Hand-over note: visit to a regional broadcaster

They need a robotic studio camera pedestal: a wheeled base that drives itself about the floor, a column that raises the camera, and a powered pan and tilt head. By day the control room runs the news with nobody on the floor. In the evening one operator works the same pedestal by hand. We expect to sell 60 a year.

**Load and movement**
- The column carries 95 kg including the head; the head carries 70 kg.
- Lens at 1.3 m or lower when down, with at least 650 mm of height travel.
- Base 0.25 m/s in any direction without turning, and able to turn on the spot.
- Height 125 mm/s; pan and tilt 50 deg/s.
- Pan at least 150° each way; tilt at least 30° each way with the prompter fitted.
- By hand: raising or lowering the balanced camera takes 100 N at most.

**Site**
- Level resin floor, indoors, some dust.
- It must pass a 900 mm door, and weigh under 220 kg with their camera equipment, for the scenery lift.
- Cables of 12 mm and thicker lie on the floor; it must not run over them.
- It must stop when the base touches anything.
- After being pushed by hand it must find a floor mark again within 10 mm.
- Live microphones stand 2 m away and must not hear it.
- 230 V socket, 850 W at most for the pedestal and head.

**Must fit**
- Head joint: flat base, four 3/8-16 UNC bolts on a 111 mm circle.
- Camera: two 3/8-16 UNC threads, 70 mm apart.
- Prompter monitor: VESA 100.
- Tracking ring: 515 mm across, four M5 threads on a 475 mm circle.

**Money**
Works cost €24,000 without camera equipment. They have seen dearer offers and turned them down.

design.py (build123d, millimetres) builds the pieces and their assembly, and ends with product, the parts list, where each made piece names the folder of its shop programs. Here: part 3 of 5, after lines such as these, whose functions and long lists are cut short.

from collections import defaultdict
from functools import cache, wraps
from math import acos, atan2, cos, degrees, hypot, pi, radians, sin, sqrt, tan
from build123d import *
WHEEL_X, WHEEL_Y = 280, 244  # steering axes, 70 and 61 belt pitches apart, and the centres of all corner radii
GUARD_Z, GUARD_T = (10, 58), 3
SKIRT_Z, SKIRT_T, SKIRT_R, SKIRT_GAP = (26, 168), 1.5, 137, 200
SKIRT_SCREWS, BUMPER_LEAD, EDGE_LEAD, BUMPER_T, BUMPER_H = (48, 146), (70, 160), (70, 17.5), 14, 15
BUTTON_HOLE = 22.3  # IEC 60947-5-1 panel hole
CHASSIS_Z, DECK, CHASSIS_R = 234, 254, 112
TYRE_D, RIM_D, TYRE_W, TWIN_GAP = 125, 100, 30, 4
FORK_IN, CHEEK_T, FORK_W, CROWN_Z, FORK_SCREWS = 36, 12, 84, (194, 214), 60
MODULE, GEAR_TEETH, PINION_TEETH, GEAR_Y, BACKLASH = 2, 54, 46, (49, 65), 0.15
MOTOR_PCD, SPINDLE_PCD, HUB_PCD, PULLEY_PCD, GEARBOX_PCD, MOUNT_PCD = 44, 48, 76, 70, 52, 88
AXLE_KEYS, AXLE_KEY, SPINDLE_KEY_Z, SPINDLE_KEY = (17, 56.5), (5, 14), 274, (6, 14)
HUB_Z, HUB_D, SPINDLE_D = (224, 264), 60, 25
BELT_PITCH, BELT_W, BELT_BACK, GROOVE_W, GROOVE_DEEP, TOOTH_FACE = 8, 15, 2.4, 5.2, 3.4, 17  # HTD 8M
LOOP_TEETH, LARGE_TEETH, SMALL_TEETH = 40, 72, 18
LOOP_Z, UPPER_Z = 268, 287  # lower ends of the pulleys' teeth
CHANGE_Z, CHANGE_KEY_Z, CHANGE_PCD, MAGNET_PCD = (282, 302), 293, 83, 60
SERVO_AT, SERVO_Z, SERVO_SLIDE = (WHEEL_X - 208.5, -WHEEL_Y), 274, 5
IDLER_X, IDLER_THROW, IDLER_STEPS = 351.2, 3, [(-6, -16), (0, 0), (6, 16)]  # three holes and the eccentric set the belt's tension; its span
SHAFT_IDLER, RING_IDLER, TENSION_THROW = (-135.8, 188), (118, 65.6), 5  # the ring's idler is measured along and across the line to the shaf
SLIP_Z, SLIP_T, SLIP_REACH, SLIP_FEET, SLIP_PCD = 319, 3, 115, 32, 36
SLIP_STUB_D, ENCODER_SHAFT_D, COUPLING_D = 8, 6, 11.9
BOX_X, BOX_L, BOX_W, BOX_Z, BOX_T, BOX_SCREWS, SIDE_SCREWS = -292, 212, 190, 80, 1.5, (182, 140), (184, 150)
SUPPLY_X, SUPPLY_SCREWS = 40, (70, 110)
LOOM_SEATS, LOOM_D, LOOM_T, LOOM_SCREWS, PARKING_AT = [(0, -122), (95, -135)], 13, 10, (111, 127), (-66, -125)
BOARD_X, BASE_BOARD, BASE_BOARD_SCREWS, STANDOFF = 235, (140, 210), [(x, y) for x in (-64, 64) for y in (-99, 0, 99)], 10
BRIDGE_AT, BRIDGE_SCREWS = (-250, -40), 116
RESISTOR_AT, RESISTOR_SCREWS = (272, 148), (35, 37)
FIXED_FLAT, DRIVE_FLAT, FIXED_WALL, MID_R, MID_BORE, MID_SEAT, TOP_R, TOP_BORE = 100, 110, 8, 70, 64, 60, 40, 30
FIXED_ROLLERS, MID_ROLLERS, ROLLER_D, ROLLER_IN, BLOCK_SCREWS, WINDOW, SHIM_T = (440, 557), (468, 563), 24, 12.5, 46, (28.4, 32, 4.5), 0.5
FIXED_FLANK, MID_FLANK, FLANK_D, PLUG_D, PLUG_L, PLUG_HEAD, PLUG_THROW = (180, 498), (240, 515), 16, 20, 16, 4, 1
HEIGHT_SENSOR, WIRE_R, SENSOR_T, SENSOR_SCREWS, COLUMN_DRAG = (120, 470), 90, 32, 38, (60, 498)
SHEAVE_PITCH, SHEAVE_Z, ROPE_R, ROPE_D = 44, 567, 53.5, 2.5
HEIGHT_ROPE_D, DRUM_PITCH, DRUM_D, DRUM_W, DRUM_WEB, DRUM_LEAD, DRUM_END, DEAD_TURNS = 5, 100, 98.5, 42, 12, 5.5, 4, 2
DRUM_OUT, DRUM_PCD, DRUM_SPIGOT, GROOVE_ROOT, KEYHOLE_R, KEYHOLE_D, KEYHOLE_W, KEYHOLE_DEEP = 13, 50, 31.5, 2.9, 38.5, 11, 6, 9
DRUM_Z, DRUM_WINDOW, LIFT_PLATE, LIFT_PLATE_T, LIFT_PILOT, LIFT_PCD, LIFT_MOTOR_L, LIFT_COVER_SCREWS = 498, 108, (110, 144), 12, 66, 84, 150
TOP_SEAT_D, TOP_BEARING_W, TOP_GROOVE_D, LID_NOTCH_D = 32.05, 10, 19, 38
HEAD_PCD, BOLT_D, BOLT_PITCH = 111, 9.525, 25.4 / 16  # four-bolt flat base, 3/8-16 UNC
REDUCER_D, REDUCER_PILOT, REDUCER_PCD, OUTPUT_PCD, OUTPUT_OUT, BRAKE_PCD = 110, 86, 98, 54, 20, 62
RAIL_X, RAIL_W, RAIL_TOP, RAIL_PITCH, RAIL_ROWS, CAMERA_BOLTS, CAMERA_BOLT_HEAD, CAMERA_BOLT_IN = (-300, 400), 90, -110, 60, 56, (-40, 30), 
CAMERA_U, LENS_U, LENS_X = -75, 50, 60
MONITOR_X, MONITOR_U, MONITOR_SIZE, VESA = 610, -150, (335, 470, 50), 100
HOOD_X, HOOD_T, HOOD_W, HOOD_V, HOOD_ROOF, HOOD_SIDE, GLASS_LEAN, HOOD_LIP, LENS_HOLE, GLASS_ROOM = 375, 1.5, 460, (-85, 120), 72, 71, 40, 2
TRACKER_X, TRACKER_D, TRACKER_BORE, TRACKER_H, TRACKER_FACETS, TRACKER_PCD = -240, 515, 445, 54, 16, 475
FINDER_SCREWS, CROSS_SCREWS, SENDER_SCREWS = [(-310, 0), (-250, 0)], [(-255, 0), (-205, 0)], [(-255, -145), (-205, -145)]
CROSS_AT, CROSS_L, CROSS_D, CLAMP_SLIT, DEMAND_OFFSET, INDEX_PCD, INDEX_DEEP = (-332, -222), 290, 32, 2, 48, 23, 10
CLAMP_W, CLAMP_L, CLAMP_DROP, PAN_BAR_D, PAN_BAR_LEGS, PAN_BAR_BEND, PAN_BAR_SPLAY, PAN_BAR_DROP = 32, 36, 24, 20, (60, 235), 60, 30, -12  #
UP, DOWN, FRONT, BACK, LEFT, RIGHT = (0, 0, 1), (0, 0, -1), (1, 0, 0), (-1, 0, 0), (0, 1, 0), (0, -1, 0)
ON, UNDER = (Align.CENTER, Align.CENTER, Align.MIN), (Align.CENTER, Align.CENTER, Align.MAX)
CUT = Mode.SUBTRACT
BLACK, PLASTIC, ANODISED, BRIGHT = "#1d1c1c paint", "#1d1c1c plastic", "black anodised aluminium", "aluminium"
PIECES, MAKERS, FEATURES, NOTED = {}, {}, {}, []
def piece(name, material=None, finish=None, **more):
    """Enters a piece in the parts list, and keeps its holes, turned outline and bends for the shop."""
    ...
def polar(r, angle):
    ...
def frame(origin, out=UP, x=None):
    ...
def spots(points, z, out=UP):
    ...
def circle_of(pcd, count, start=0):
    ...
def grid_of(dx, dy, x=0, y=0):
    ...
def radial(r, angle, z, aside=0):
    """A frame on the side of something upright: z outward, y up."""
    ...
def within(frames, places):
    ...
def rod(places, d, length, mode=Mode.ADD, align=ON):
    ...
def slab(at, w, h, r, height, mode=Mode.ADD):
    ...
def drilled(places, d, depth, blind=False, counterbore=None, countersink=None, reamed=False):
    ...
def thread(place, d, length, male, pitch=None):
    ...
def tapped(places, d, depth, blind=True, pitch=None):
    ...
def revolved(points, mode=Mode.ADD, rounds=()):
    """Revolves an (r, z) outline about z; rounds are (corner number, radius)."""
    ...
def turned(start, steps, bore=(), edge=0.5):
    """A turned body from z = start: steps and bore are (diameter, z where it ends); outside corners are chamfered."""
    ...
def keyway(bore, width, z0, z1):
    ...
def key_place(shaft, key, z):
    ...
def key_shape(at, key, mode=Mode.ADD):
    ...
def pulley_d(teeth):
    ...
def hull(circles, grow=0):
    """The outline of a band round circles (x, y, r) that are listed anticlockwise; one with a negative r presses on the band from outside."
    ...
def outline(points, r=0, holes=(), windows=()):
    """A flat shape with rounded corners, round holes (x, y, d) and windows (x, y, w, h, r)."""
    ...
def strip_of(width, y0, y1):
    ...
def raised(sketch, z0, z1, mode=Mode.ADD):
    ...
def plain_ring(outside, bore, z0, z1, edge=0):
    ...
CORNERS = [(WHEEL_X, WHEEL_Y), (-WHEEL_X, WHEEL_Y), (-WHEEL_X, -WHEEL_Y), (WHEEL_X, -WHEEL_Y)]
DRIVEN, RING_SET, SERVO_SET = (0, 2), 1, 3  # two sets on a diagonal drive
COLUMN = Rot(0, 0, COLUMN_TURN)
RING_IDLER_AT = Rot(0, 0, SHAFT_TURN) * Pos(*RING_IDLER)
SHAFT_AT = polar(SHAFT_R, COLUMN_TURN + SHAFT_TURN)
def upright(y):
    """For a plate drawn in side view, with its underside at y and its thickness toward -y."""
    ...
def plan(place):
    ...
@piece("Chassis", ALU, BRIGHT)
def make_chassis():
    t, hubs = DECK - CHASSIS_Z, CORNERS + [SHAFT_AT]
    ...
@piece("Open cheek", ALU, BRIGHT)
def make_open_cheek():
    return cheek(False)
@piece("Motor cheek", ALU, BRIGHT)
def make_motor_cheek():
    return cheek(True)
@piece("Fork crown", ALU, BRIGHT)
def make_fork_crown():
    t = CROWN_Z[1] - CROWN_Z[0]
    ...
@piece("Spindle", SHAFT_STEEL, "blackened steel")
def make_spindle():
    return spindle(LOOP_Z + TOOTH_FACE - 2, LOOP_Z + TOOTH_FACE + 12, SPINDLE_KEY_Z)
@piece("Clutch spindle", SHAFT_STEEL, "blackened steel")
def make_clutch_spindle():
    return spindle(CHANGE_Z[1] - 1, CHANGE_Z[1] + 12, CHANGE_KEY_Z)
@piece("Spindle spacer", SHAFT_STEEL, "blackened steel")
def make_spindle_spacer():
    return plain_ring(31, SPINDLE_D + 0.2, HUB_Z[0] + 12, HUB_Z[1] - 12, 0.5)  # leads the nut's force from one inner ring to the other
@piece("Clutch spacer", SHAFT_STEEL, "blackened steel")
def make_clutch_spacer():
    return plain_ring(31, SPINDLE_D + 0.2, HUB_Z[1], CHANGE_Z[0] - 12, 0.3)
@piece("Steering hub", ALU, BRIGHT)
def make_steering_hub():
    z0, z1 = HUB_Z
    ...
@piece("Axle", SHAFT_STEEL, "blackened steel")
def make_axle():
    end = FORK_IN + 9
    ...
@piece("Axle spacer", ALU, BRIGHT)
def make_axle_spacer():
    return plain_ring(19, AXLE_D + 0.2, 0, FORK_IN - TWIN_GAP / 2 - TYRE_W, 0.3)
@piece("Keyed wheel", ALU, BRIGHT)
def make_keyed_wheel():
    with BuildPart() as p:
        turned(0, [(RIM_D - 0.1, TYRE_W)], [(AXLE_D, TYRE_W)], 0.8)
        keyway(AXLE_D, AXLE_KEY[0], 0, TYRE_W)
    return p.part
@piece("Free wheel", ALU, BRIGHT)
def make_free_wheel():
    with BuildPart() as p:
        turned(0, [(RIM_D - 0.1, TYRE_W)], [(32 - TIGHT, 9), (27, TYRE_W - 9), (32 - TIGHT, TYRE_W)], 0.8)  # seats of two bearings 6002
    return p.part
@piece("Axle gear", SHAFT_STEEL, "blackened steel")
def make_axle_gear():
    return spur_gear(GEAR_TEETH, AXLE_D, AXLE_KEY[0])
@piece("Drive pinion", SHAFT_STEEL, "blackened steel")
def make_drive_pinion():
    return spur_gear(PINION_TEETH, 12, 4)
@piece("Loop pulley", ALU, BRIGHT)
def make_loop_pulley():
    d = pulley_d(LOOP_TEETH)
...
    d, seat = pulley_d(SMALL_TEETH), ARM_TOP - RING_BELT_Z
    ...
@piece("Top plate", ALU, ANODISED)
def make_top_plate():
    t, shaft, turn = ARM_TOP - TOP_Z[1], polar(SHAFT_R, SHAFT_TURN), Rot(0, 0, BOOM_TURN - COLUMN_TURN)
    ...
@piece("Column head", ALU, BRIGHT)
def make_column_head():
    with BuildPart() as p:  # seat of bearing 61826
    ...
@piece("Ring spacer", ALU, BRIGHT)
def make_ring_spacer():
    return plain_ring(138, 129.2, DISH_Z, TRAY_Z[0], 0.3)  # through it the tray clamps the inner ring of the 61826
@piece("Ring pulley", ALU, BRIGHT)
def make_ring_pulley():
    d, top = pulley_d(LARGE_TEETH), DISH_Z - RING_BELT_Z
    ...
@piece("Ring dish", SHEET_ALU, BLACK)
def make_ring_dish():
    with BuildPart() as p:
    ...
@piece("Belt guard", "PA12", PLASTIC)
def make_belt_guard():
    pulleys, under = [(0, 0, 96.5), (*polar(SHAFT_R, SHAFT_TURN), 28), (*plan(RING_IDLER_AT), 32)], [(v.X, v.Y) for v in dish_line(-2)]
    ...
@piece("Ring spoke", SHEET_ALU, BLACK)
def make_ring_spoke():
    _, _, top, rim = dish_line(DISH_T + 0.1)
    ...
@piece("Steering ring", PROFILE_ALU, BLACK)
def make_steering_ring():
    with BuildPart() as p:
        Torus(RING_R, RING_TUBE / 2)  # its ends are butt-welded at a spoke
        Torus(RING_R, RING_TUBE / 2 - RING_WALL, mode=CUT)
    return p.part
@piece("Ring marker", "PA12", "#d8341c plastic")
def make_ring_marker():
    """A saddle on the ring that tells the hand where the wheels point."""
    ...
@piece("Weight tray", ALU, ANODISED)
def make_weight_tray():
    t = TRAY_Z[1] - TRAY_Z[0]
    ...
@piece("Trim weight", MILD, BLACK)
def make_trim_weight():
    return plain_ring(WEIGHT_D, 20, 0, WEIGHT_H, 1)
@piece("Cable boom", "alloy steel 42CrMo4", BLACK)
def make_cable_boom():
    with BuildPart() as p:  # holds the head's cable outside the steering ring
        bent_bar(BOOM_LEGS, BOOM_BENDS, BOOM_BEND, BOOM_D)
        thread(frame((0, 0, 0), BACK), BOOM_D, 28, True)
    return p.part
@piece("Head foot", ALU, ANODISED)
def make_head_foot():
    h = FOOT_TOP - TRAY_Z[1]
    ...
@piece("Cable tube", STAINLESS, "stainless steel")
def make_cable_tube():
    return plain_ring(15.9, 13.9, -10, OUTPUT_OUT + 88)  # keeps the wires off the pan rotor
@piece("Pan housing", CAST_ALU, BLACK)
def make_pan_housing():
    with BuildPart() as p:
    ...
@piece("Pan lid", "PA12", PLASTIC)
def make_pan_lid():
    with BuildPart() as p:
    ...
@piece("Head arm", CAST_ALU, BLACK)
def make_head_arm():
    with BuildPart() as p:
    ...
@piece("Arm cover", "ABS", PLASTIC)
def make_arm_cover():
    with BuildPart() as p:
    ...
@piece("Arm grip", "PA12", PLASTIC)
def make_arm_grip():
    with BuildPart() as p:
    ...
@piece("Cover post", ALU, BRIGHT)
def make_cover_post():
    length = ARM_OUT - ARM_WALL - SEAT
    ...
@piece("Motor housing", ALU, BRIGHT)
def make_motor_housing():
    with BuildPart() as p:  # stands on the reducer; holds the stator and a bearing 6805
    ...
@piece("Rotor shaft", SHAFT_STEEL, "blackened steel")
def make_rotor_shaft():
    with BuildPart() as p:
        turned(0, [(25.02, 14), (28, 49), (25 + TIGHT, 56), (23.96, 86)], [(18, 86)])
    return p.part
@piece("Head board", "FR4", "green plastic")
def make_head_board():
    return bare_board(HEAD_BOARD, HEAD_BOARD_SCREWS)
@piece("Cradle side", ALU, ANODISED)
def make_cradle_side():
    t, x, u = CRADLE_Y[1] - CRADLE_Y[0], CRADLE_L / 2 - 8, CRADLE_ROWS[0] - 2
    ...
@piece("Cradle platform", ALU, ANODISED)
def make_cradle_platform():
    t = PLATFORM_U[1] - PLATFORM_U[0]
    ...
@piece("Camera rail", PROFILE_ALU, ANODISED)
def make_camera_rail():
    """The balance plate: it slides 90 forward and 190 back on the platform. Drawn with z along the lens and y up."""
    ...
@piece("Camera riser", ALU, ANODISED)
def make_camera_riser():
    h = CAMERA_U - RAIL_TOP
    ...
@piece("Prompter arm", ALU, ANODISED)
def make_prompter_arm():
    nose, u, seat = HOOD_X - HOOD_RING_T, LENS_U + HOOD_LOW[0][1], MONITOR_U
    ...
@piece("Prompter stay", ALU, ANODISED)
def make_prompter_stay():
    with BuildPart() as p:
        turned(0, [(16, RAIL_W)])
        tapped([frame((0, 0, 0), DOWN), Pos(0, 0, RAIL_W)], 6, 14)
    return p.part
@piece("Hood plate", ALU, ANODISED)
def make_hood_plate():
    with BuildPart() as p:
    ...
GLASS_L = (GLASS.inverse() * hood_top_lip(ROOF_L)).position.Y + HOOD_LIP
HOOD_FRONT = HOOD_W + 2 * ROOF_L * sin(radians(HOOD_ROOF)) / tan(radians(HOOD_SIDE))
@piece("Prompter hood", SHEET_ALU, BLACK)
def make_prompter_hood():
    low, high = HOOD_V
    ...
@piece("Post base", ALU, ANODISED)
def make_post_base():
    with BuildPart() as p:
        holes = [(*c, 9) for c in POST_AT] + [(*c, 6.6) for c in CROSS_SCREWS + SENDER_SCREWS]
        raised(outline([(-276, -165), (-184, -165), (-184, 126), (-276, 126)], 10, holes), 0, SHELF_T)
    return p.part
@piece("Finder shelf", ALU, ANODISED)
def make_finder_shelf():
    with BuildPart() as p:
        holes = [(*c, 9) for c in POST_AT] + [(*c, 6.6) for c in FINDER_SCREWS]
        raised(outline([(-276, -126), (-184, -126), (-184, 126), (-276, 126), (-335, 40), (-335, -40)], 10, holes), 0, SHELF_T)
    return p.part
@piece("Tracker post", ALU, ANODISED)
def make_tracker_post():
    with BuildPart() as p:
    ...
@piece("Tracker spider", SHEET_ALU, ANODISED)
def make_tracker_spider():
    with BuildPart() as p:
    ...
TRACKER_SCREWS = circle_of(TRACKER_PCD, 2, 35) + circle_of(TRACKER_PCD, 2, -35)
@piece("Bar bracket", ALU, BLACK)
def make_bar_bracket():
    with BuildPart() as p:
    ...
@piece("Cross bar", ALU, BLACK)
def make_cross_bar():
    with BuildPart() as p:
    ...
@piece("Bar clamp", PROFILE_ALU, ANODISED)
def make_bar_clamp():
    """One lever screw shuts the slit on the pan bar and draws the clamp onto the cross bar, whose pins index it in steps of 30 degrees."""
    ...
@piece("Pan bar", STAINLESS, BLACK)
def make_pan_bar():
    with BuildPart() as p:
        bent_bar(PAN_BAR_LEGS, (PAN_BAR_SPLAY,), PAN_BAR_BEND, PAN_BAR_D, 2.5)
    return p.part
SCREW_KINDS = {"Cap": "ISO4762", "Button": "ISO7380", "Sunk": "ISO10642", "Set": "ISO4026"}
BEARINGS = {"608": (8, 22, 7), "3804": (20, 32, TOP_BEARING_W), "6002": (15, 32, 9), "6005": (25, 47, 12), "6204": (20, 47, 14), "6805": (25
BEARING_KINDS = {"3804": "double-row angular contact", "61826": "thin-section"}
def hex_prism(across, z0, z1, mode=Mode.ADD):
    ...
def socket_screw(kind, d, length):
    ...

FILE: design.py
def screw(size):
    """Enters a screw such as "Cap M6x20" in the parts list."""
    kind, thread_size = size.split()
    name = f"{kind} screw {thread_size}"
    if name not in PIECES:
        piece(name, finish="blackened steel", bought=f"{SCREW_KINDS[kind]} {thread_size}")(lambda: socket_screw(kind, *map(int, thread_size[1:].split("x"))))
    return name


def bearing_rings(number):
    bore, outside, width = BEARINGS[number]
    between, names = bore + 0.32 * (outside - bore), (f"Bearing {number} inner", f"Bearing {number} outer")
    if names[0] not in PIECES:
        bought = f"{BEARING_KINDS[number]} ball bearing {number}-2RS {bore}x{outside}x{width}" if number in BEARING_KINDS else f"BEARING {number}"
        piece(names[0], finish="steel", bought=bought)(lambda: plain_ring(between, bore, 0, width, 0.3))
        piece(names[1], finish="steel", bought=bought)(lambda: plain_ring(outside, between + 0.1, 0, width, 0.3))
    return names


def nut(across, d, height, pitch=None):
    with BuildPart() as p:
        hex_prism(across, 0, height)
        rod([Pos()], d, height, CUT)
        if pitch:
            thread(Pos(0, 0, height), d, height, False, pitch)
    return p.part


def standoff(d, across, length):
    with BuildPart() as p:
        hex_prism(across, 0, length)
        stud(d, 2 * d)
        tapped([Pos(0, 0, length)], d, 2 * d + 1)
    return p.part


def stud(d, length, pitch=None):
    rod([Pos()], d, length, align=UNDER)
    thread(Pos(), d, length, True, pitch)


def parallel_key(key):
    with BuildPart() as p:
        key_shape(Pos(), key)
    return p.part


@piece("Spindle nut", bought="ISO4035 M20x1")
def make_spindle_nut():
    return nut(30, 20, 10)


@piece("Nut M8", finish="blackened steel", bought="ISO4032 M8")
def make_nut_m8():
    return nut(13, 8, 6.8)


@piece("Earth nut", bought="ISO4032 M4")
def make_earth_nut():
    return nut(7, 4, 3.2)


@piece("Earth washer", finish="zinc steel", bought="serrated lock washer DIN 6798 A 4.3", grams=0.14)
def make_earth_washer():
    return plain_ring(8, 4.3, 0, 0.5)


@piece("Earth stud", bought="ISO4762 M4x20")
def make_earth_stud():
    return socket_screw("Cap", 4, 20)


@piece("Nut M5", bought="ISO4032 M5")
def make_nut_m5():
    return nut(8, 5, 4.7)


@piece("Panel nut M22", "PA6", PLASTIC, bought="panel nut M22x1", grams=3)
def make_panel_nut_m22():
    return nut(27, 22, 5, 1)


@piece("Panel nut M16", finish="nickel", bought="panel nut M16x1.5", grams=4)
def make_panel_nut_m16():
    return nut(19, 16, 4, 1.5)


@piece("Anchor nut", finish="zinc steel", bought="bonding nut M4 on a 18 mm plate", grams=3)
def make_anchor_nut():
    with BuildPart() as p:
        turned(0, [(18, 1.2), (8, 5)], edge=0)
        tapped([Pos(0, 0, 5)], 4, 5, False)
    return p.part


@piece("Clinch nut", bought="CLINCH M5")
def make_clinch_nut():
    with BuildPart() as p:
        turned(-0.9, [(6.4, 0), (8.7, 2)], [(5, 2)], 0)
    return p.part


@piece("Washer M8", finish="blackened steel", bought="ISO7089 M8")
def make_washer_m8():
    return plain_ring(16, 8.4, 0, 1.6)


@piece("Catch spring", "spring steel", "blackened steel", bought="wave spring washer 16.3x24x0.3, 1.5 high when free", grams=0.6, flexible=True)
def make_catch_spring():
    return plain_ring(24, 16.3, 0, 0.5)


@piece("Large washer M8", finish="zinc steel", bought="large washer DIN 9021 8.4x24x2", grams=6.2)
def make_large_washer_m8():
    return plain_ring(24, 8.4, 0, 2)


@piece("Large washer M6", finish="zinc steel", bought="large washer DIN 9021 6.4x18x1.6", grams=2.8)
def make_large_washer_m6():
    return plain_ring(18, 6.4, 0, 1.6)


@piece("Nut M12", finish="blackened steel", bought="ISO4032 M12")
def make_nut_m12():
    return nut(18, 12, 10.8)


@piece("Index pin", bought="ISO2338 4x16")
def make_index_pin():
    return plain_ring(4, 0, 0, 16, 0.4)


@piece("Pulley shim", finish="steel", bought="support washer 25x31x2", grams=4)
def make_pulley_shim():
    return plain_ring(31, 25.1, 0, 2)


@piece("Sheave spacer", finish="steel", bought="spacer washer 8x12x3", grams=1.5)
def make_sheave_spacer():
    return plain_ring(12, 8.1, 0, 3)


@piece("Board standoff", finish="brass", bought="hex standoff M3x10 male-female", grams=2)
def make_board_standoff():
    return standoff(3, 5.5, STANDOFF)


@piece("Slip ring standoff", finish="zinc steel", bought="hex standoff M8x65 male-female", grams=74)
def make_slip_ring_standoff():
    return standoff(8, 13, SLIP_Z - DECK)


@piece("Axle key", finish="steel", bought="parallel key DIN 6885 A 5x5x14", grams=2.5)
def make_axle_key():
    return parallel_key(AXLE_KEY)


@piece("Spindle key", finish="steel", bought="parallel key DIN 6885 A 6x6x14", grams=3.5)
def make_spindle_key():
    return parallel_key(SPINDLE_KEY)


@piece("Roller pin", bought="ISO2338 8x28")
def make_roller_pin():
    return plain_ring(8, 0, 0, 28, 0.5)


@piece("Arm dowel", bought="ISO2338 6x20")
def make_arm_dowel():
    return plain_ring(6, 0, 0, 20, 0.5)


@piece("Head bolt", finish="blackened steel", bought="captive hexagon bolt 3/8-16 UNC x 3 3/4, waisted", grams=44)
def make_head_bolt():
    with BuildPart() as p:
        hex_prism(14.3, 0, 6)
        turned(-95, [(BOLT_D, -75), (7.4, 0)], edge=0)
        thread(Pos(0, 0, -75), BOLT_D, 20, True)
    return p.part


@piece("Camera bolt", finish="blackened steel", bought="socket cap screw 3/8-16 UNC x 2 1/2", grams=43)
def make_camera_bolt():
    thread(Pos(0, 0, -28.5), BOLT_D, 35, True)
    return socket_screw("Cap", BOLT_D, 63.5)


def star_knob(size, d, length):
    with BuildPart() as p:
        turned(0, [(d + 10, 10), (size, 24)], edge=2)
        rod(spots(circle_of(size + 6, 5), 10), 14, 14, CUT)
        stud(d, length)
    return p.part


@piece("Star knob", "PA6", PLASTIC, bought="star knob 36 mm with M6x20 stud", grams=20)
def make_star_knob():
    return star_knob(36, 6, 20)


@piece("Parking screw", finish=PLASTIC, bought="star knob 50 mm with M12x75 steel stud", grams=95)
def make_parking_screw():
    return star_knob(50, 12, 75)


@piece("Parking pad", "rubber NBR", "black rubber", bought="rubber thrust pad 30 mm for an M12 stud", grams=12)
def make_parking_pad():
    with BuildPart() as p:
        revolved([(0, -8), (15, -8), (15, -2), (10, 8), (5.8, 8), (5.8, 0), (0, 0)])
    return p.part


@piece("Column drag screw", finish=PLASTIC, bought="knurled knob 30 mm with M10x76 steel stud, nylon tip and locking patch", grams=55)
def make_column_drag_screw():
    with BuildPart() as p:
        turned(0, [(30, 14)], edge=2)
        rod(spots(circle_of(33, 12), 0), 5, 14, CUT)
        stud(10, 72)
        rod([Pos(0, 0, -76)], 8, 4)
    return p.part


@piece("Tapping screw", bought="TAPPING 3.5x13")
def make_tapping_screw():
    with BuildPart() as p:
        revolved([(0, -13), (0.35, -13), (1.75, -10.2), (1.75, 0), (3.3, 0), (3.3, 1.7), (2.25, 2.9), (0, 2.9)])
        for turn in (0, 90):
            slab(Pos(0, 0, 1.4) * Rot(0, 0, turn), 3.6, 0.8, 0, 1.5, CUT)
    return p.part


@piece("Shoulder screw", finish="blackened steel", bought="shoulder screw 8x10 M6", grams=10)
def make_shoulder_screw():
    with BuildPart() as p:
        turned(0, [(8, 10), (12, 15)], edge=0)
        stud(6, 8)
        hex_prism(4, 12, 15, CUT)
    return p.part


def rope_terminal(rope_d, sleeve, d, length):
    with BuildPart() as p:
        turned(0, [sleeve], [(rope_d + 0.1, sleeve[1])], 0)
        stud(d, length)
    return p.part


@piece("Rope terminal", finish="stainless steel", bought="swaged stud terminal M5 for 2.5 mm wire rope", grams=4)
def make_rope_terminal():
    return rope_terminal(ROPE_D, (5, 18), 5, 10)


@piece("Rope adjuster", finish="stainless steel", bought="swaged stud terminal M5x34 for 2.5 mm wire rope", grams=7)
def make_rope_adjuster():
    return rope_terminal(ROPE_D, (5, 18), 5, 34)


@piece("Height terminal", finish="stainless steel", bought="swaged stud terminal M8x36 for 5 mm wire rope 7x19, 17 kN", grams=24)
def make_height_terminal():
    return rope_terminal(HEIGHT_ROPE_D, (9, 32), 8, 36)


@piece("Wire stud", finish="stainless steel", bought="M4 end fitting of a draw-wire sensor", grams=2)
def make_wire_stud():
    return rope_terminal(0.8, (6, 10), 4, 8)


@piece("Sleeve circlip", "spring steel", "blackened steel", bought="circlip DIN 471 26x1.2", grams=2, flexible=True)
def make_sleeve_circlip():
    with BuildPart() as p:
        turned(0, [(31, 1.2)], [(24.9, 1.2)], 0)
        slab(Pos(14, 0), 8, 4, 0, 1.2, CUT)
    return p.part


@piece("Pulley circlip", "spring steel", "blackened steel", bought="circlip DIN 471 20x1.2", grams=1.3, flexible=True)
def make_pulley_circlip():
    lugs = [Pos(*polar(TOP_GROOVE_D / 2 + 1.9, turn)) for turn in (-18, 18)]
    with BuildPart() as p:
        rod([Pos(-0.6, 0)], TOP_GROOVE_D + 4, 1.2)
        slab(Pos(TOP_GROOVE_D / 2, 0), 8, 5, 0, 1.2, CUT)
        rod(lugs, 4.2, 1.2)
        rod([Pos(0, 0)], TOP_GROOVE_D, 1.2, CUT)
        rod(lugs, 2, 1.2, CUT)
    return p.part


@piece("Piston seal", "rubber NBR", "black rubber", bought="ORING 39x3")
def make_piston_seal():
    with BuildPart() as p:
        Torus(21, 1.5)
    return p.part


ROLLER = "yoke track roller bearing NATV8-X, 8x24x15"


@piece("Roller inner", finish="steel", bought=ROLLER, grams=14)
def make_roller_inner():
    return plain_ring(14, 8, -7.5, 7.5)


@piece("Roller outer", finish="steel", bought=ROLLER, grams=28)
def make_roller_outer():
    return plain_ring(ROLLER_D, 14.1, -7, 7, 0.3)


FOLLOWER = "cam follower bearing KR16-X, 16x11, stud M6"


@piece("Follower stud", finish="steel", bought=FOLLOWER, grams=9)
def make_follower_stud():
    with BuildPart() as p:
        turned(0, [(10, 12)], edge=0)
        stud(6, 16)
        hex_prism(4, 9, 12, CUT)
    return p.part


@piece("Follower ring", finish="steel", bought=FOLLOWER, grams=10)
def make_follower_ring():
    return plain_ring(FLANK_D, 10.1, 0.6, 11.6, 0.2)


@piece("Tyre", "TPU", "#3a3a3a rubber", bought="polyurethane tyre 125x30x100, 92 Shore A, for bonding", grams=160)
def make_tyre():
    with BuildPart() as p:
        revolved([(RIM_D / 2, 0), (TYRE_D / 2, 0), (TYRE_D / 2, TYRE_W), (RIM_D / 2, TYRE_W)], rounds=[(1, 4), (2, 4)])
    return p.part


def belt(circles):
    with BuildPart() as p:
        raised(hull(circles, BELT_BACK), 0, BELT_W)
        raised(hull(circles), 0, BELT_W, CUT)
    return p.part


def step_belt(large, small, *idlers):
    backs = [(*at, -BEARINGS["6204"][1] / 2 - BELT_BACK) for at in idlers]
    return belt([(*large, pulley_d(LARGE_TEETH) / 2), (*small, pulley_d(SMALL_TEETH) / 2), *backs])


@piece("Loop belt", "rubber CR", "black rubber", bought="toothed belt HTD 2424-8M-15", grams=210)
def make_loop_belt():
    return belt([(*c, pulley_d(LOOP_TEETH) / 2) for c in CORNERS] + [(IDLER_X, 0, BEARINGS["6204"][1] / 2)])


@piece("Servo belt", "rubber CR", "black rubber", bought="toothed belt HTD 800-8M-15", grams=70)
def make_servo_belt():
    return step_belt(CORNERS[SERVO_SET], SERVO_AT)


@piece("Shaft belt", "rubber CR", "black rubber", bought="toothed belt HTD 800-8M, 15 wide", grams=70)
def make_shaft_belt():
    return step_belt(CORNERS[RING_SET], SHAFT_AT, SHAFT_IDLER)


@piece("Ring belt", "rubber CR", "black rubber", bought="toothed belt HTD 720-8M-15", grams=62)
def make_ring_belt():
    return step_belt((0, 0), SHAFT_AT, plan(COLUMN * RING_IDLER_AT))


def safety_edge(r, gap=0):
    """A safety edge round the base, on corners of radius r, with a gap at the rear if any."""
    corners = [(*c, r) for c in CORNERS]
    with BuildPart() as p:
        raised(hull(corners, BUMPER_T), 0, BUMPER_H)
        fillet(p.edges().filter_by(Plane.XY), 6)
        raised(hull(corners), 0, BUMPER_H, CUT)
        if gap:
            slab(Pos(-WHEEL_X - r, 0), 3 * BUMPER_T, gap, 0, BUMPER_H, CUT)
    return p.part


@piece("Bumper", "rubber EPDM", "black rubber", bought="safety edge 15x14, normally closed, 50 V 0.5 A, with lead, self-adhesive", grams=420)
def make_bumper():
    return safety_edge(SKIRT_R, SKIRT_GAP)  # it stands 11 proud of the cable guard, and 8 of the guard's screws


@piece("Guard edge", "rubber EPDM", "black rubber", bought="safety edge 15x14, 2.98 m long, normally closed, 50 V 0.5 A, with lead, self-adhesive", grams=450)
def make_guard_edge():
    return safety_edge(SKIRT_R + GUARD_T)  # meets what is too low for the bumper


# ------------------------------------------------------------------ bought drives
WHEEL_MOTOR = "brushless servo gearmotor 36 V 60 W, planetary 43:1, with encoder, power-off brake, power-on output clutch and CAN amplifier"
STEER_MOTOR = "brushless servo gearmotor 36 V 60 W, planetary 32:1, with encoder, power-on output clutch and CAN amplifier"
LIFT_MOTOR = "brushless servo gearmotor 36 V 200 W, planetary 200:1, output flange for 4 kN, with encoder, power-off brake, hand clutch and CAN amplifier"
SLIP_RING = "capsule slip ring 6 x 5 A with flange"
CHANGEOVER = "electromagnetic changeover tooth clutch and brake 36 V 18 W 40 Nm, one position, clutch engaged by spring"

HEADING = "absolute shaft encoder 14 bit with flange, CAN, 12 V"
REDUCER = "hollow strain wave reducer size 25, 160:1, with crossed roller bearing and output torque sensor"
FRAMELESS = "frameless brushless motor 70x18, 36 V 70 W 0.4 Nm"
BRAKE = "hollow power-off brake 36 V 0.8 Nm"
ENCODER = "hollow absolute encoder 19 bit multiturn, SSI on RS-422, 5 V"


def pocket(at, plug):
    """The mouth of a socket for one of the usual plugs."""
    cells = {"Micro-Fit 2x3": grid_of(6, 3) + grid_of(0, 3), "Mini-Fit 2x2": grid_of(4.2, 4.2)}
    w, h, deep = {"Micro-Fit 2x3": (2.6, 2.6, 6), "Mini-Fit 2x2": (3.8, 3.8, 9), "XH": (12.6, 6, 5), "PH 6": (14.1, 4.8, 4.5), "PH 2": (6.1, 4.8, 4.5),
                  "RJ45": (12, 7, 13), "terminal": (16.3, 8, 6), "round": (9, 0, 10)}[plug]
    if h:
        for cell in cells.get(plug, [(0, 0)]):
            slab(at * Pos(*cell), w, h, 0, -deep, CUT)
    else:
        rod([at], w, deep, CUT, UNDER)
        rod([at * Pos(0, 0, -1)], 4, deep, align=UNDER)


# Where the wires leave each bought unit, in its own coordinates
SOCKETS = {"Wheel motor": radial(30, 90, -106), "Steering motor": radial(28.5, 40, -115), "Lift motor": radial(30, 90, -128),
           "Changeover magnet": radial(36, 25, SLIP_Z - 8), "Heading encoder": radial(12.5, 0, 10), "Height sensor": frame((0, -25, 10), RIGHT),
           "Brake resistor": Pos(20, 0, 26), "Reducer case": radial(REDUCER_D / 2, 90, 6),
           "Slip ring stator": radial(12.5, 0, 10), "Slip ring rotor": frame((0, 0, -15), DOWN, LEFT), "Datum sensor": Pos(0, 0, 5),
           "Head stator": radial(35, 90, 40), "Brake magnet": radial(36, 90, 68), "Encoder head": radial(36, 90, 82),
           "Stop button": frame((0, 0, -26), DOWN), "Mode knob": frame((0, 0, -20), DOWN), "Drag knob": frame((0, 0, -18), DOWN),
           "Head socket": frame((0, 0, -10), DOWN), "Data socket": frame((0, 0, -30), DOWN, FRONT), "Hose elbow": frame((18, 0, 7), FRONT),
           "Mains inlet": frame((0, 0, -26), DOWN, FRONT), "Auxiliary outlet": frame((0, 0, -26), DOWN, FRONT),
           "Guard edge": frame((WHEEL_X + SKIRT_R + GUARD_T, *EDGE_LEAD), BACK, LEFT),
           "Bumper": frame((WHEEL_X + SKIRT_R, *BUMPER_LEAD), BACK, LEFT), "Camera": frame((-282, -78, -25), BACK), "Lens": frame((-62, -47, 70), RIGHT),
           "Viewfinder": frame((-365, 30, -28), DOWN), "Prompter monitor": frame((-100, 120, 0), DOWN), "Zoom demand": frame((0, 0, -40), DOWN),
           "Tracking ring": frame((0, -TRACKER_PCD / 2, 0), DOWN), "Tracking sender": Pos(-230, -147, 170)}
BRIDGE_DATA, BRIDGE_BUS, SENDER_OUT = Pos(-18, 0, 28), frame((18, -25, 28), UP, LEFT), frame((-280, -147, 110), BACK)
CAMERA_PORTS, PROMPTER_OUT = [frame((-302, y, 20), BACK) for y in (-30, 0, 30)], frame((LENS_X, 36, -45), FRONT)
CLAMP_EYE = frame((0, 0, 20), FRONT)


def keyed_shaft(d, key, start, length):
    with BuildPart() as p:
        turned(start, [(d - 0.03, length)])
        key_shape(key_place(d, key, length - key[1] / 2 - 1.5), key)
    return p.part


def gearmotor(steps, start, pcd, shaft):
    turned(start, steps, edge=1)
    rod([Pos(0, 0, -12)], shaft + 0.1, 20, CUT)
    tapped(spots(circle_of(pcd, 4, 45), 0), 5, 11)


@piece("Wheel motor", finish="black paint", bought=WHEEL_MOTOR, grams=1500)
def make_wheel_motor():
    with BuildPart() as p:
        gearmotor([(60, -62), (54, 0), (26, 3)], -128, MOTOR_PCD, 12)
        pocket(SOCKETS["Wheel motor"], "Micro-Fit 2x3")
    return p.part


@piece("Wheel motor shaft", finish="steel", bought=WHEEL_MOTOR, grams=35)
def make_wheel_motor_shaft():
    return keyed_shaft(12, (4, 11), -12, GEAR_Y[1] - FORK_IN)


@piece("Steering motor", finish="black paint", bought=STEER_MOTOR, grams=1900)
def make_steering_motor():
    with BuildPart() as p:
        gearmotor([(57, -70), (60, 0), (40, 3)], -160, GEARBOX_PCD, 14)
        pocket(SOCKETS["Steering motor"], "Micro-Fit 2x3")
    return p.part


@piece("Steering motor shaft", finish="steel", bought=STEER_MOTOR, grams=50)
def make_steering_motor_shaft():
    return keyed_shaft(14, (5, 16), -12, UPPER_Z + TOOTH_FACE - SERVO_Z)


@piece("Lift motor", finish="black paint", bought=LIFT_MOTOR, grams=4700)
def make_lift_motor():
    with BuildPart() as p:
        turned(-110, [(96, 0), (LIFT_PILOT, 6)], edge=1)
        rod([Pos(0, 0, -12)], 63.1, 20, CUT)
        tapped(spots(circle_of(LIFT_PCD, 6), 0), 6, 14)
        slab(Pos(0, 0, -LIFT_MOTOR_L), 60, 60, 8, LIFT_MOTOR_L - 108)
        rod([Pos(0, 0, -LIFT_MOTOR_L)], 24, 16, align=UNDER)  # release knob of the clutch
        tapped(spots(grid_of(LIFT_COVER_SCREWS, LIFT_COVER_SCREWS), -LIFT_MOTOR_L, DOWN), 4, 8)
        pocket(SOCKETS["Lift motor"], "Mini-Fit 2x2")
    return p.part


@piece("Lift motor shaft", finish="steel", bought=LIFT_MOTOR, grams=550)
def make_lift_motor_shaft():
    with BuildPart() as p:  # flange ISO 9409-1-50
        turned(-12, [(63, DRUM_OUT)])
        rod([Pos(0, 0, DRUM_OUT)], DRUM_SPIGOT, 6, CUT, UNDER)
        tapped(spots(circle_of(DRUM_PCD, 6, 30), DRUM_OUT), 6, 14)
    return p.part


def flanged_capsule():
    with BuildPart() as p:
        turned(-4, [(44, 0), (25, 22)])
        rod([Pos(0, 0, -4)], 12, 20, CUT)
        tapped(spots(circle_of(SLIP_PCD, 2, 90), 0), 3, 4, False)
    return p.part


@piece("Slip ring stator", finish="black plastic", bought=SLIP_RING, grams=45)
def make_slip_ring_stator():
    return flanged_capsule()


def capsule_rotor(stub_d, tip):
    with BuildPart() as p:
        turned(tip, [(stub_d, -4), (11.9, 16)])
    return p.part


@piece("Slip ring rotor", finish="black plastic", bought=SLIP_RING, grams=12)
def make_slip_ring_rotor():
    return capsule_rotor(SLIP_STUB_D, -15)


@piece("Slip ring sleeve", "foam", "black rubber", bought="sponge rubber CR sleeve 8x12x8", grams=0.2)
def make_slip_ring_sleeve():
    return plain_ring(COUPLING_D, SLIP_STUB_D + 0.1, -13, -5)  # turns the rotor, and keeps the spindle's run-out off its bearings


@piece("Heading encoder", finish="black plastic", bought=HEADING, grams=50)
def make_heading_encoder():
    return flanged_capsule()


@piece("Heading encoder shaft", finish="steel", bought=HEADING, grams=20)
def make_heading_encoder_shaft():
    return capsule_rotor(ENCODER_SHAFT_D, -14)


@piece("Encoder coupling", finish="stainless steel", bought="miniature bellows coupling 12x23, bore 6, with clamp hub, for 0.2 mm of offset", grams=5)
def make_encoder_coupling():
    with BuildPart() as p:
        turned(-29, [(COUPLING_D, -22), (10, -13), (COUPLING_D, -6)], [(8, -13), (ENCODER_SHAFT_D, -6)], 0.3)
    return p.part


@piece("Changeover ring", finish="steel", bought=CHANGEOVER, grams=330)
def make_changeover_ring():
    face = LOOP_Z + TOOTH_FACE
    with BuildPart() as p:
        turned(CHANGE_Z[0], [(46.9, face), (106, face + 3), (70, face + 8)], [(40, face + 8)], 0.3)
        drilled(spots(circle_of(CHANGE_PCD, 4, 45), face + 3), 5.5, 3)
    return p.part


@piece("Changeover hub", finish="steel", bought=CHANGEOVER, grams=190)
def make_changeover_hub():
    z0, z1 = CHANGE_Z
    with BuildPart() as p:
        turned(z0, [(31, z0 + 11), (70, z1 - 3), (38, z1)], [(SPINDLE_D, z1)], 0.3)
        keyway(SPINDLE_D, SPINDLE_KEY[0], z0, z1)
    return p.part


@piece("Changeover magnet", finish="zinc steel", bought=CHANGEOVER, grams=340)
def make_changeover_magnet():
    with BuildPart() as p:
        turned(CHANGE_Z[1] - 2, [(72, SLIP_Z)], [(46, SLIP_Z)])
        tapped(spots(circle_of(MAGNET_PCD, 4, 45), SLIP_Z), 5, 11)
    return p.part


@piece("Height sensor", finish="black plastic", bought="absolute draw-wire sensor 500 mm, CAN, 12 V", grams=140)
def make_height_sensor():
    with BuildPart() as p:
        slab(Pos(), 50, 50, 6, SENSOR_T)
        rod([Pos()], 14, DRIVE_FLAT - WIRE_R + 6, align=UNDER)
        drilled(spots(grid_of(SENSOR_SCREWS, 0), SENSOR_T), 4.5, SENSOR_T)
    return p.part


@piece("Reducer case", finish="steel", bought=REDUCER, grams=800)
def make_reducer_case():
    with BuildPart() as p:
        turned(-14, [(REDUCER_PILOT, 0), (REDUCER_D, 12), (69.9, 14)], [(70.1, -1), (40.1, 14)], 0.3)
        drilled(spots(circle_of(REDUCER_PCD, 6), 12), 5.5, 12)
    return p.part


@piece("Reducer output", finish="steel", bought=REDUCER, grams=480)
def make_reducer_output():
    with BuildPart() as p:
        turned(-OUTPUT_OUT, [(70, -1.1)], [(18, -1.1)])
        tapped(spots(circle_of(OUTPUT_PCD, 6, 30), -OUTPUT_OUT, DOWN), 6, 11)
    return p.part


@piece("Wave generator", finish="steel", bought=REDUCER, grams=85)
def make_wave_generator():
    return plain_ring(40, 25, -0.5, 14, 0.3)


@piece("Head stator", finish="copper", bought=FRAMELESS, grams=270)
def make_head_stator():
    return plain_ring(69.95, 42, 18, 44, 1)


@piece("Head rotor", finish="steel", bought=FRAMELESS, grams=90)
def make_head_rotor():
    return plain_ring(41, 28.05, 21, 41, 0.3)


def rear_unit(z0, z1, *socket):
    with BuildPart() as p:
        turned(z0, [(72, z1)], [(40.4, z1)])
        drilled(spots(circle_of(BRAKE_PCD, 3, 30), z1), 3.4, z1 - z0)
        pocket(*socket)
    return p.part


@piece("Brake magnet", finish="zinc steel", bought=BRAKE, grams=230)
def make_brake_magnet():
    return rear_unit(62, 78, SOCKETS["Brake magnet"], "PH 2")


@piece("Brake hub", finish="steel", bought=BRAKE, grams=50)
def make_brake_hub():
    return plain_ring(40, 24, 63, 77, 0.3)


@piece("Encoder head", finish="black plastic", bought=ENCODER, grams=35)
def make_encoder_head():
    return rear_unit(78, 86, SOCKETS["Encoder head"], "PH 6")


@piece("Encoder ring", finish="steel", bought=ENCODER, grams=20)
def make_encoder_ring():
    return plain_ring(40, 24, 79, 85, 0.3)


# ------------------------------------------------------------------ bought electrics and gas fittings
@piece("Power supply", finish="aluminium", bought="enclosed power supply 90-264 V to 36 V 22 A 800 W with fan", grams=950)
def make_power_supply():
    with BuildPart() as p:
        slab(Pos(), 86, 170, 2, 45)
        tapped(spots(grid_of(*SUPPLY_SCREWS), 0, DOWN), 4, 8)
    return p.part


@piece("Brake resistor", finish="aluminium", bought="aluminium-housed resistor 10 ohm 100 W with leads", grams=120)
def make_brake_resistor():
    with BuildPart() as p:
        slab(Pos(), 66, 48, 2, 3)
        slab(Pos(), 66, 27, 2, 26)
        drilled(spots(grid_of(*RESISTOR_SCREWS), 3), 4.5, 3)
    return p.part


IEC_PINS = [(-7, -2), (0, 2), (7, -2)]


def snap_socket(w, h):
    """Body, bezel and catches of a snap-in appliance socket."""
    slab(Pos(), w - 0.3, h - 0.3, 1, -26)
    slab(Pos(), w + 4, h + 4, 2, 3)
    with Locations(*[Pos(0, s * (h / 2 - 0.15), -BOX_T - 0.75) * Rot(45, 0, 0) for s in (1, -1)]):
        Box(10, 1, 1)


@piece("Mains inlet", "PA6", PLASTIC, bought="IEC C14 inlet 250 V 10 A with two-pole switch and 6.3 A fuse", grams=45)
def make_mains_inlet():
    with BuildPart() as p:
        snap_socket(48, 28)
        slab(Pos(-9, 0, 3), 24.5, 17, 3, -17, CUT)
        for x, y in IEC_PINS:
            slab(Pos(x - 9, y, 1), 2, 4, 0, -15)
        slab(Pos(16, 0, 3), 11, 20, 1, 3)
    return p.part


@piece("Auxiliary outlet", "PA6", PLASTIC, bought="IEC F outlet 250 V 10 A", grams=20)
def make_auxiliary_outlet():
    with BuildPart() as p:
        snap_socket(32, 24)
        for x, y in IEC_PINS:
            slab(Pos(x, y, 3), 2.5, 5, 0, -15, CUT)
    return p.part


@piece("Data socket", finish="nickel", bought="RJ45 panel coupler M22", grams=25)
def make_data_socket():
    with BuildPart() as p:
        turned(0, [(28, 4)])
        stud(22, 30, 1)
        pocket(Pos(0, 0, 4), "RJ45")
        pocket(SOCKETS["Data socket"], "RJ45")
    return p.part


@piece("Network bridge", finish="dark grey paint", bought="five-port Ethernet switch with CAN gateway, 18-60 V 4 W", grams=320)
def make_network_bridge():
    with BuildPart() as p:
        slab(Pos(), 70, 100, 3, 28)
        slab(Pos(), 40, BRIDGE_SCREWS + 12, 3, 2)
        drilled(spots(grid_of(0, BRIDGE_SCREWS), 2), 4.5, 2)
        pocket(BRIDGE_DATA, "RJ45")
        pocket(BRIDGE_BUS, "terminal")
    return p.part


@piece("Datum sensor", finish="nickel", bought="optical contrast sensor M18x1, 12 V, 250 mm range, NPN", grams=60)
def make_datum_sensor():
    with BuildPart() as p:
        hex_prism(24, 0, 5)
        stud(18, 55, 1)
    return p.part


@piece("Stop button", finish="#d01c14 plastic", bought="emergency stop button 22 mm, twist release, NC 60 V 2 A", grams=45)
def make_stop_button():
    with BuildPart() as p:
        revolved([(0, 0), (14, 0), (14, 6), (10, 6), (10, 14), (19, 16), (19, 26), (0, 28)], rounds=[(6, 5)])
        stud(22, 26, 1)
    return p.part


@piece("Stop collar", "PA6", "#e8c414 plastic", bought="yellow collar 70 mm for a 22 mm stop button", grams=15)
def make_stop_collar():
    with BuildPart() as p:
        revolved([(BUTTON_HOLE / 2, 0), (35, 0), (35, 2), (28, 6), (BUTTON_HOLE / 2, 6)])
    return p.part


@piece("Mode knob", finish=PLASTIC, bought="rotary selector switch 22 mm, two positions, 60 V 2 A, with 12 V warning lamp", grams=40)
def make_mode_knob():
    with BuildPart() as p:
        turned(0, [(50, 6)], edge=2)
        slab(Pos(0, 0, 6), 12, 44, 4, 8)
        stud(22, 20, 1)
        pocket(SOCKETS["Mode knob"], "XH")
    return p.part


@piece("Drag knob", finish=PLASTIC, bought="panel potentiometer 10k M16x1 with knob", grams=35)
def make_drag_knob():
    with BuildPart() as p:
        turned(0, [(22, 4), (36, 22)], edge=2)
        rod(spots(circle_of(39, 12), 4), 6, 18, CUT)
        stud(16, 18, 1)
    return p.part


@piece("Head socket", finish="nickel", bought="M12 power panel socket, T-coded, 4 poles, 63 V 12 A, M16x1.5", grams=18)
def make_head_socket():
    with BuildPart() as p:
        hex_prism(19, 0, 4)
        rod([Pos(0, 0, 4)], 13, 8)
        stud(16, 10, 1.5)
    return p.part


@piece("Cable clamp", "PA6", PLASTIC, bought="cable clamp for 13 mm cable on an M16x1.5 stud", grams=15)
def make_cable_clamp():
    with BuildPart() as p:
        slab(Pos(), 20, 24, 4, 32)
        rod([CLAMP_EYE], LOOM_D, 20, CUT, Align.CENTER)
        stud(16, 15, 1.5)
    return p.part


@piece("Tie mount", "PA6", "white plastic", bought="self-adhesive cable tie mount 19x19", grams=1)
def make_tie_mount():
    with BuildPart() as p:
        slab(Pos(), 19, 19, 2, 1.5)
        slab(Pos(0, 0, 1.5), 10, 6, 0, 3.5)
        slab(Pos(0, 0, 1.5), 5, 6, 0, 2, CUT)
    return p.part


def gas_port():
    stud(10, 7, 1)
    rod([Pos(0, 0, -7)], 4, 13, CUT)


@piece("Hose elbow", finish="brass", bought="swivel elbow fitting M10x1 for 6 mm hose, 25 bar, sealed", grams=22)
def make_hose_elbow():
    with BuildPart() as p:
        turned(0, [(15, 13)])
        rod([frame((0, 0, 7), FRONT)], 10, 18)
        gas_port()
        rod([frame((-2, 0, 7), FRONT)], 4.2, 20, CUT)
    return p.part


@piece("Pressure gauge", finish="black paint", bought="pressure gauge 40 mm, 0-25 bar, M10x1 back entry, sealed", grams=70)
def make_pressure_gauge():
    with BuildPart() as p:
        turned(0, [(14, 9), (40, 28)], edge=1)
        rod([Pos(0, 0, 26)], 35, 2, CUT)
        gas_port()
    return p.part


def gas_valve(d, length):
    with BuildPart() as p:
        hex_prism(14, 0, 7)
        rod([Pos(0, 0, 7)], d, length)
        gas_port()
    return p.part


@piece("Charging valve", finish="brass", bought="tyre-type charging valve 0.305 in x 32 with sealing cap, M10x1", grams=18)
def make_charging_valve():
    return gas_valve(9, 20)


@piece("Relief valve", finish="brass", bought="relief valve 19 bar M10x1, sealed", grams=25)
def make_relief_valve():
    return gas_valve(12, 14)


# ------------------------------------------------------------------ bought camera equipment
CAMERA = "studio camera with B4 zoom lens"


@piece("Camera", finish="#3b3a38 paint", bought=CAMERA, grams=5200)
def make_camera():
    with BuildPart() as p:
        side = [(-290, CAMERA_U), (LENS_X, CAMERA_U), (LENS_X, 108), (25, 128), (-170, 128), (-190, 150), (-290, 150)]
        extrude(upright(0) * outline(side, 12), 62, both=True)
        fillet(p.faces().filter_by(Axis.Y).edges(), 8)
        extrude(upright(0) * outline([(-155, 120), (30, 120), (36, 186), (-140, 186)], 12, (), [(-58, 146, 130, 34, 12)]), 14, both=True)
        slab(frame((-110, 62, 15), LEFT, FRONT), 230, 120, 10, 6)  # side panels
        slab(frame((-110, -62, 15), RIGHT, FRONT), 230, 120, 10, 6)
        slab(frame((-262, -62, -20), RIGHT, FRONT), 40, 46, 8, 30)  # socket of the camera cable
        for u in range(70, 131, 15):  # cooling slots
            slab(frame((-290, 0, u), BACK, LEFT), 80, 5, 2, -3, CUT)
        slab(frame((-290, 0, -8), BACK, LEFT), 96, 104, 6, 4)  # connector panel
        rod(CAMERA_PORTS, 14, 12, align=UNDER)
        for at in CAMERA_PORTS + [SOCKETS["Camera"], PROMPTER_OUT]:
            pocket(at, "round")
        tapped(spots([(x, 0) for x in CAMERA_BOLTS], CAMERA_U, DOWN), BOLT_D, 12)  # 3/8-16 camera threads
    return p.part


@piece("Lens", finish="black paint", bought=CAMERA, grams=2100)
def make_lens():
    with BuildPart() as p:
        turned(0, [(66, 20), (82, 60), (88, 80), (84, 90), (92, 130), (88, 140), (100, 205), (96, 220), (116, 255)], edge=1.5)
        rod([Pos(0, 0, 235)], 104, 20, CUT)
        slab(Pos(-62, -5, 30), 50, 84, 20, 135)  # zoom and focus servos
        pocket(SOCKETS["Lens"], "round")
    return p.part


@piece("Viewfinder", finish="#9a958a paint", bought="studio viewfinder 7 in with hood", grams=2600)
def make_viewfinder():
    with BuildPart() as p:
        extrude(upright(0) * outline([(-385, -28), (-345, -28), (-340, 0), (-215, 0), (-205, 105), (-250, 125), (-385, 135)], 8), 92, both=True)
        fillet(p.faces().filter_by(Axis.Y).edges(), 5)
        extrude(upright(0) * outline([(-380, -10), (-380, 128), (-440, 160), (-440, 120), (-400, -10)], 3), 86, both=True)
        extrude(upright(0) * outline([(-386, -5), (-386, 126), (-446, 158), (-446, -5)]), 82, both=True, mode=CUT)
        rod([frame((-305, -100, 45), LEFT)], 44, 200)  # friction pivots
        slab(frame((-386, 0, 72), BACK, LEFT), 152, 88, 2, -3, CUT)  # screen
        rod([frame((-386, y, 11), BACK) for y in range(-60, 61, 30)], 12, 8)  # brightness, contrast and peaking
        tapped(spots(FINDER_SCREWS, 0, DOWN), 6, 12)
        pocket(SOCKETS["Viewfinder"], "round")
    return p.part


@piece("Prompter monitor", finish="black paint", bought="prompter monitor 20 in, VESA 100", grams=4800)
def make_prompter_monitor():
    length, width, height = MONITOR_SIZE
    with BuildPart() as p:
        slab(Pos(0, 0, 14), length, width, 8, height - 14)
        chamfer(p.edges().group_by(Axis.Z)[-1], 3)
        add(drafted([(14, length - 40, 20 - width / 2, width / 2 - 20, 20), (0, length - 80, 40 - width / 2, width / 2 - 40, 20)], 0))
        slab(Pos(0, 0, height), length - 40, width - 50, 2, -3, CUT)
        with BuildSketch():  # vents
            with GridLocations(16, 270, 10, 2):
                SlotOverall(70, 6, rotation=90)
        extrude(amount=3, mode=CUT)
        tapped(spots(grid_of(VESA, VESA), 0, DOWN), 4, 8)
        pocket(SOCKETS["Prompter monitor"], "round")
    return p.part


@piece("Prompter glass", "glass", "clear", bought="beam splitter glass 70/30, 3 mm, trapezoid, edges ground", grams=1650)
def make_prompter_glass():
    low, high = HOOD_W / 2 - 16, HOOD_FRONT / 2 - 8
    with BuildPart() as p:
        raised(outline([(-low, GLASS_ROOM), (low, GLASS_ROOM), (high, GLASS_L - GLASS_ROOM), (-high, GLASS_L - GLASS_ROOM)], 4), 0, 3)
    return p.part


@piece("Glazing channel", "rubber EPDM", "black rubber", bought="rubber glazing channel for 3 mm glass, 400 long", grams=16)
def make_glazing_channel():
    with BuildPart() as p:
        raised(outline(strip_of(400, 0, 14)), 0, 5)
        raised(outline(strip_of(400, GLASS_ROOM, 14)), 1, 4, CUT)
    return p.part


@piece("Glass clip", "PVC", PLASTIC, bought="steel-cored edge clip profile for 6.5 mm, 400 long", grams=30)
def make_glass_clip():
    with BuildPart() as p:
        raised(outline(strip_of(400, -2, 12)), -2, HOOD_T + 7)
        fillet(p.edges().filter_by(Axis.X), 1.5)
        raised(outline(strip_of(400, 0, 12)), 0, HOOD_T + 5, CUT)
    return p.part


@piece("Tracking ring", finish="black paint", bought="infrared camera tracking ring, 16 emitters", grams=1900)
def make_tracking_ring():
    with BuildPart() as p:
        with BuildSketch():
            RegularPolygon(TRACKER_D / 2, TRACKER_FACETS, major_radius=False, rotation=180 / TRACKER_FACETS)
            Circle(TRACKER_BORE / 2, mode=CUT)
        extrude(amount=TRACKER_H)
        chamfer(p.edges().filter_by(Plane.XY), 2)
        rod([radial(TRACKER_D / 2, 360 * k / TRACKER_FACETS, TRACKER_H / 2) for k in range(TRACKER_FACETS)], 18, 4, CUT, UNDER)
        tapped(spots(TRACKER_SCREWS, 0, DOWN), 5, 10)
        pocket(SOCKETS["Tracking ring"], "round")
    return p.part


@piece("Tracking sender", finish="black paint", bought="camera tracking interface box", grams=600)
def make_tracking_sender():
    with BuildPart() as p:
        slab(Pos(-230, -147), 100, 46, 6, 170)
        chamfer(p.edges().group_by(Axis.Z)[-1], 3)
        for y in (-159, -147, -135):  # grooves between cooling ribs
            slab(frame((-280, y, 52), BACK, LEFT), 5, 84, 2, -3, CUT)
        for x in range(-266, -193, 12):
            slab(frame((x, -170, 85), RIGHT, FRONT), 5, 140, 2, -3, CUT)
        tapped(spots(SENDER_SCREWS, 0, DOWN), 6, 12)
        pocket(SOCKETS["Tracking sender"], "round")
        pocket(SENDER_OUT, "round")
    return p.part


@piece("Clamp lever", finish="zinc steel", bought="clamping lever screw M10x50", grams=110)
def make_clamp_lever():
    with BuildPart() as p:
        turned(0, [(22, 12), (26, 32)], edge=2)
        slab(Pos(32, 0, 21), 76, 14, 6, 9)
        stud(10, 50)
    return p.part


@piece("Bar grip", "rubber", "black rubber", bought="rubber hand grip for 20 mm tube", grams=45)
def make_bar_grip():
    with BuildPart() as p:
        revolved([(PAN_BAR_D / 2 - 0.3, -120), (13, -120), (14, 4), (0, 4), (0, 0), (PAN_BAR_D / 2 - 0.3, 0)], rounds=[(2, 3)])
    return p.part


@piece("Zoom demand", finish=PLASTIC, bought="zoom demand handle with pan bar clamp", grams=420)
def make_zoom_demand():
    with BuildPart() as p:
        turned(-40, [(44, 20), (32, 140)], edge=4)
        raised(hull([(0, 0, 18), (DEMAND_OFFSET, 0, 17)]), -14, 14)
        rod([radial(20, 180, -15)], 24, 16)  # thumb rocker
        rod([frame((DEMAND_OFFSET + 15, 0, 0), FRONT)], 22, 18)  # clamp knob
        rod([Pos(DEMAND_OFFSET, 0, -14)], PAN_BAR_D, 28, CUT)
    return p.part


# ------------------------------------------------------------------ fitting
PLACES, BODIES = defaultdict(list), {"base": []}
JOINS, JOINTS, COUPLES, DRIVES, ROPES, WHEELS, HARNESSES = [], [], [], [], [], [], []


def xyz(place):
    return [round(v, 3) for v in place.position]


def toward(place, way=UP):
    return [round(v, 6) for v in (place * Pos(*way)).position - place.position]


def join(how, first, *others):
    JOINS.extend([first, other, how] for other in others)


class Bench:
    """Places copies in a frame of its own, and keeps the steps in which they go together."""

    def __init__(self, name, at=Location(), body="base"):
        self.name, self.at, self.body, self.steps = name, at, body, []

    def aside(self, name, at=Location(), body=None):
        return Bench(name, self.at * at, body or self.body)

    def copy(self, name, at, body=None):
        PLACES[name].append(self.at * at)
        copy = f"{name}-{len(PLACES[name])}"
        BODIES.setdefault(body or self.body, []).append(copy)
        return copy

    def step(self, copies, at, way, travel):
        self.steps.append({"put": copies, "from": toward(self.at * at, way), "travel": travel} if self.steps else {"put": copies})
        return copies

    def put(self, name, at=Location(), way=UP, travel=80, body=None):
        """way: where the piece comes from, in its own coordinates."""
        return self.step([self.copy(name, at, body)], at, way, travel)[0]

    def many(self, name, places, way=UP, travel=40, body=None):
        if len({tuple(toward(p, way)) for p in places}) > 1:
            return [self.put(name, p, way, travel, body) for p in places]
        return self.step([self.copy(name, p, body) for p in places], places[0], way, travel)

    def screws(self, size, places, body=None):
        return self.many(screw(size), places, UP, int(size.split("x")[1]) + 4, body)

    def unit(self, parts, at, way=UP, travel=60):
        """The parts (name, body, and a turn if any) of one bought unit go in together."""
        return self.step([self.copy(name, at * Rot(0, 0, *turn or [0]), body) for name, body, *turn in parts], at, way, travel)

    def bearing(self, number, at, inner, outer, way=UP, travel=60):
        return self.unit(list(zip(bearing_rings(number), (inner, outer))), at, way, travel)

    def wound(self, name, at, how="wound"):
        self.steps.append({"put": [self.copy(name, at)], "in_place": how})
        return self.steps[-1]["put"][0]

    def take(self, group, way=UP, travel=100):
        self.steps.append({"group": group.name, "steps": group.steps})
        self.step(["@" + group.name], self.at.inverse() * group.at, way, travel)

    def joint(self, name, on, moves, at=Location(), kind="hinge", **more):
        JOINTS.append({"name": name, "type": kind, "on": on, "moves": moves, "at": xyz(self.at * at), "axis": toward(self.at * at), **more})


def couple(follows, drive, between, **more):
    COUPLES.append({"follows": follows, "drive": drive, "between": list(between), **more})


def steering_hub(bench, turning, spacer):
    hub = bench.put("Steering hub", body="base")
    low = bench.bearing("6005", Pos(0, 0, HUB_Z[0]), turning, "base", DOWN)
    if spacer:
        bench.put("Spindle spacer", body=turning)
    high = bench.bearing("6005", Pos(0, 0, HUB_Z[1] - 12), turning, "base")
    join("press", hub, low[1], high[1])
    return low[0], high[0]


def fit_hub(base, name, at, turning, spacer=True):
    hub = base.aside(name, Pos(*at))
    rings = steering_hub(hub, turning, spacer)
    base.take(hub, DOWN, 60)
    base.screws("Cap M6x30", within([Pos(*at)], spots(circle_of(HUB_PCD, 4, 15), DECK)))
    return rings
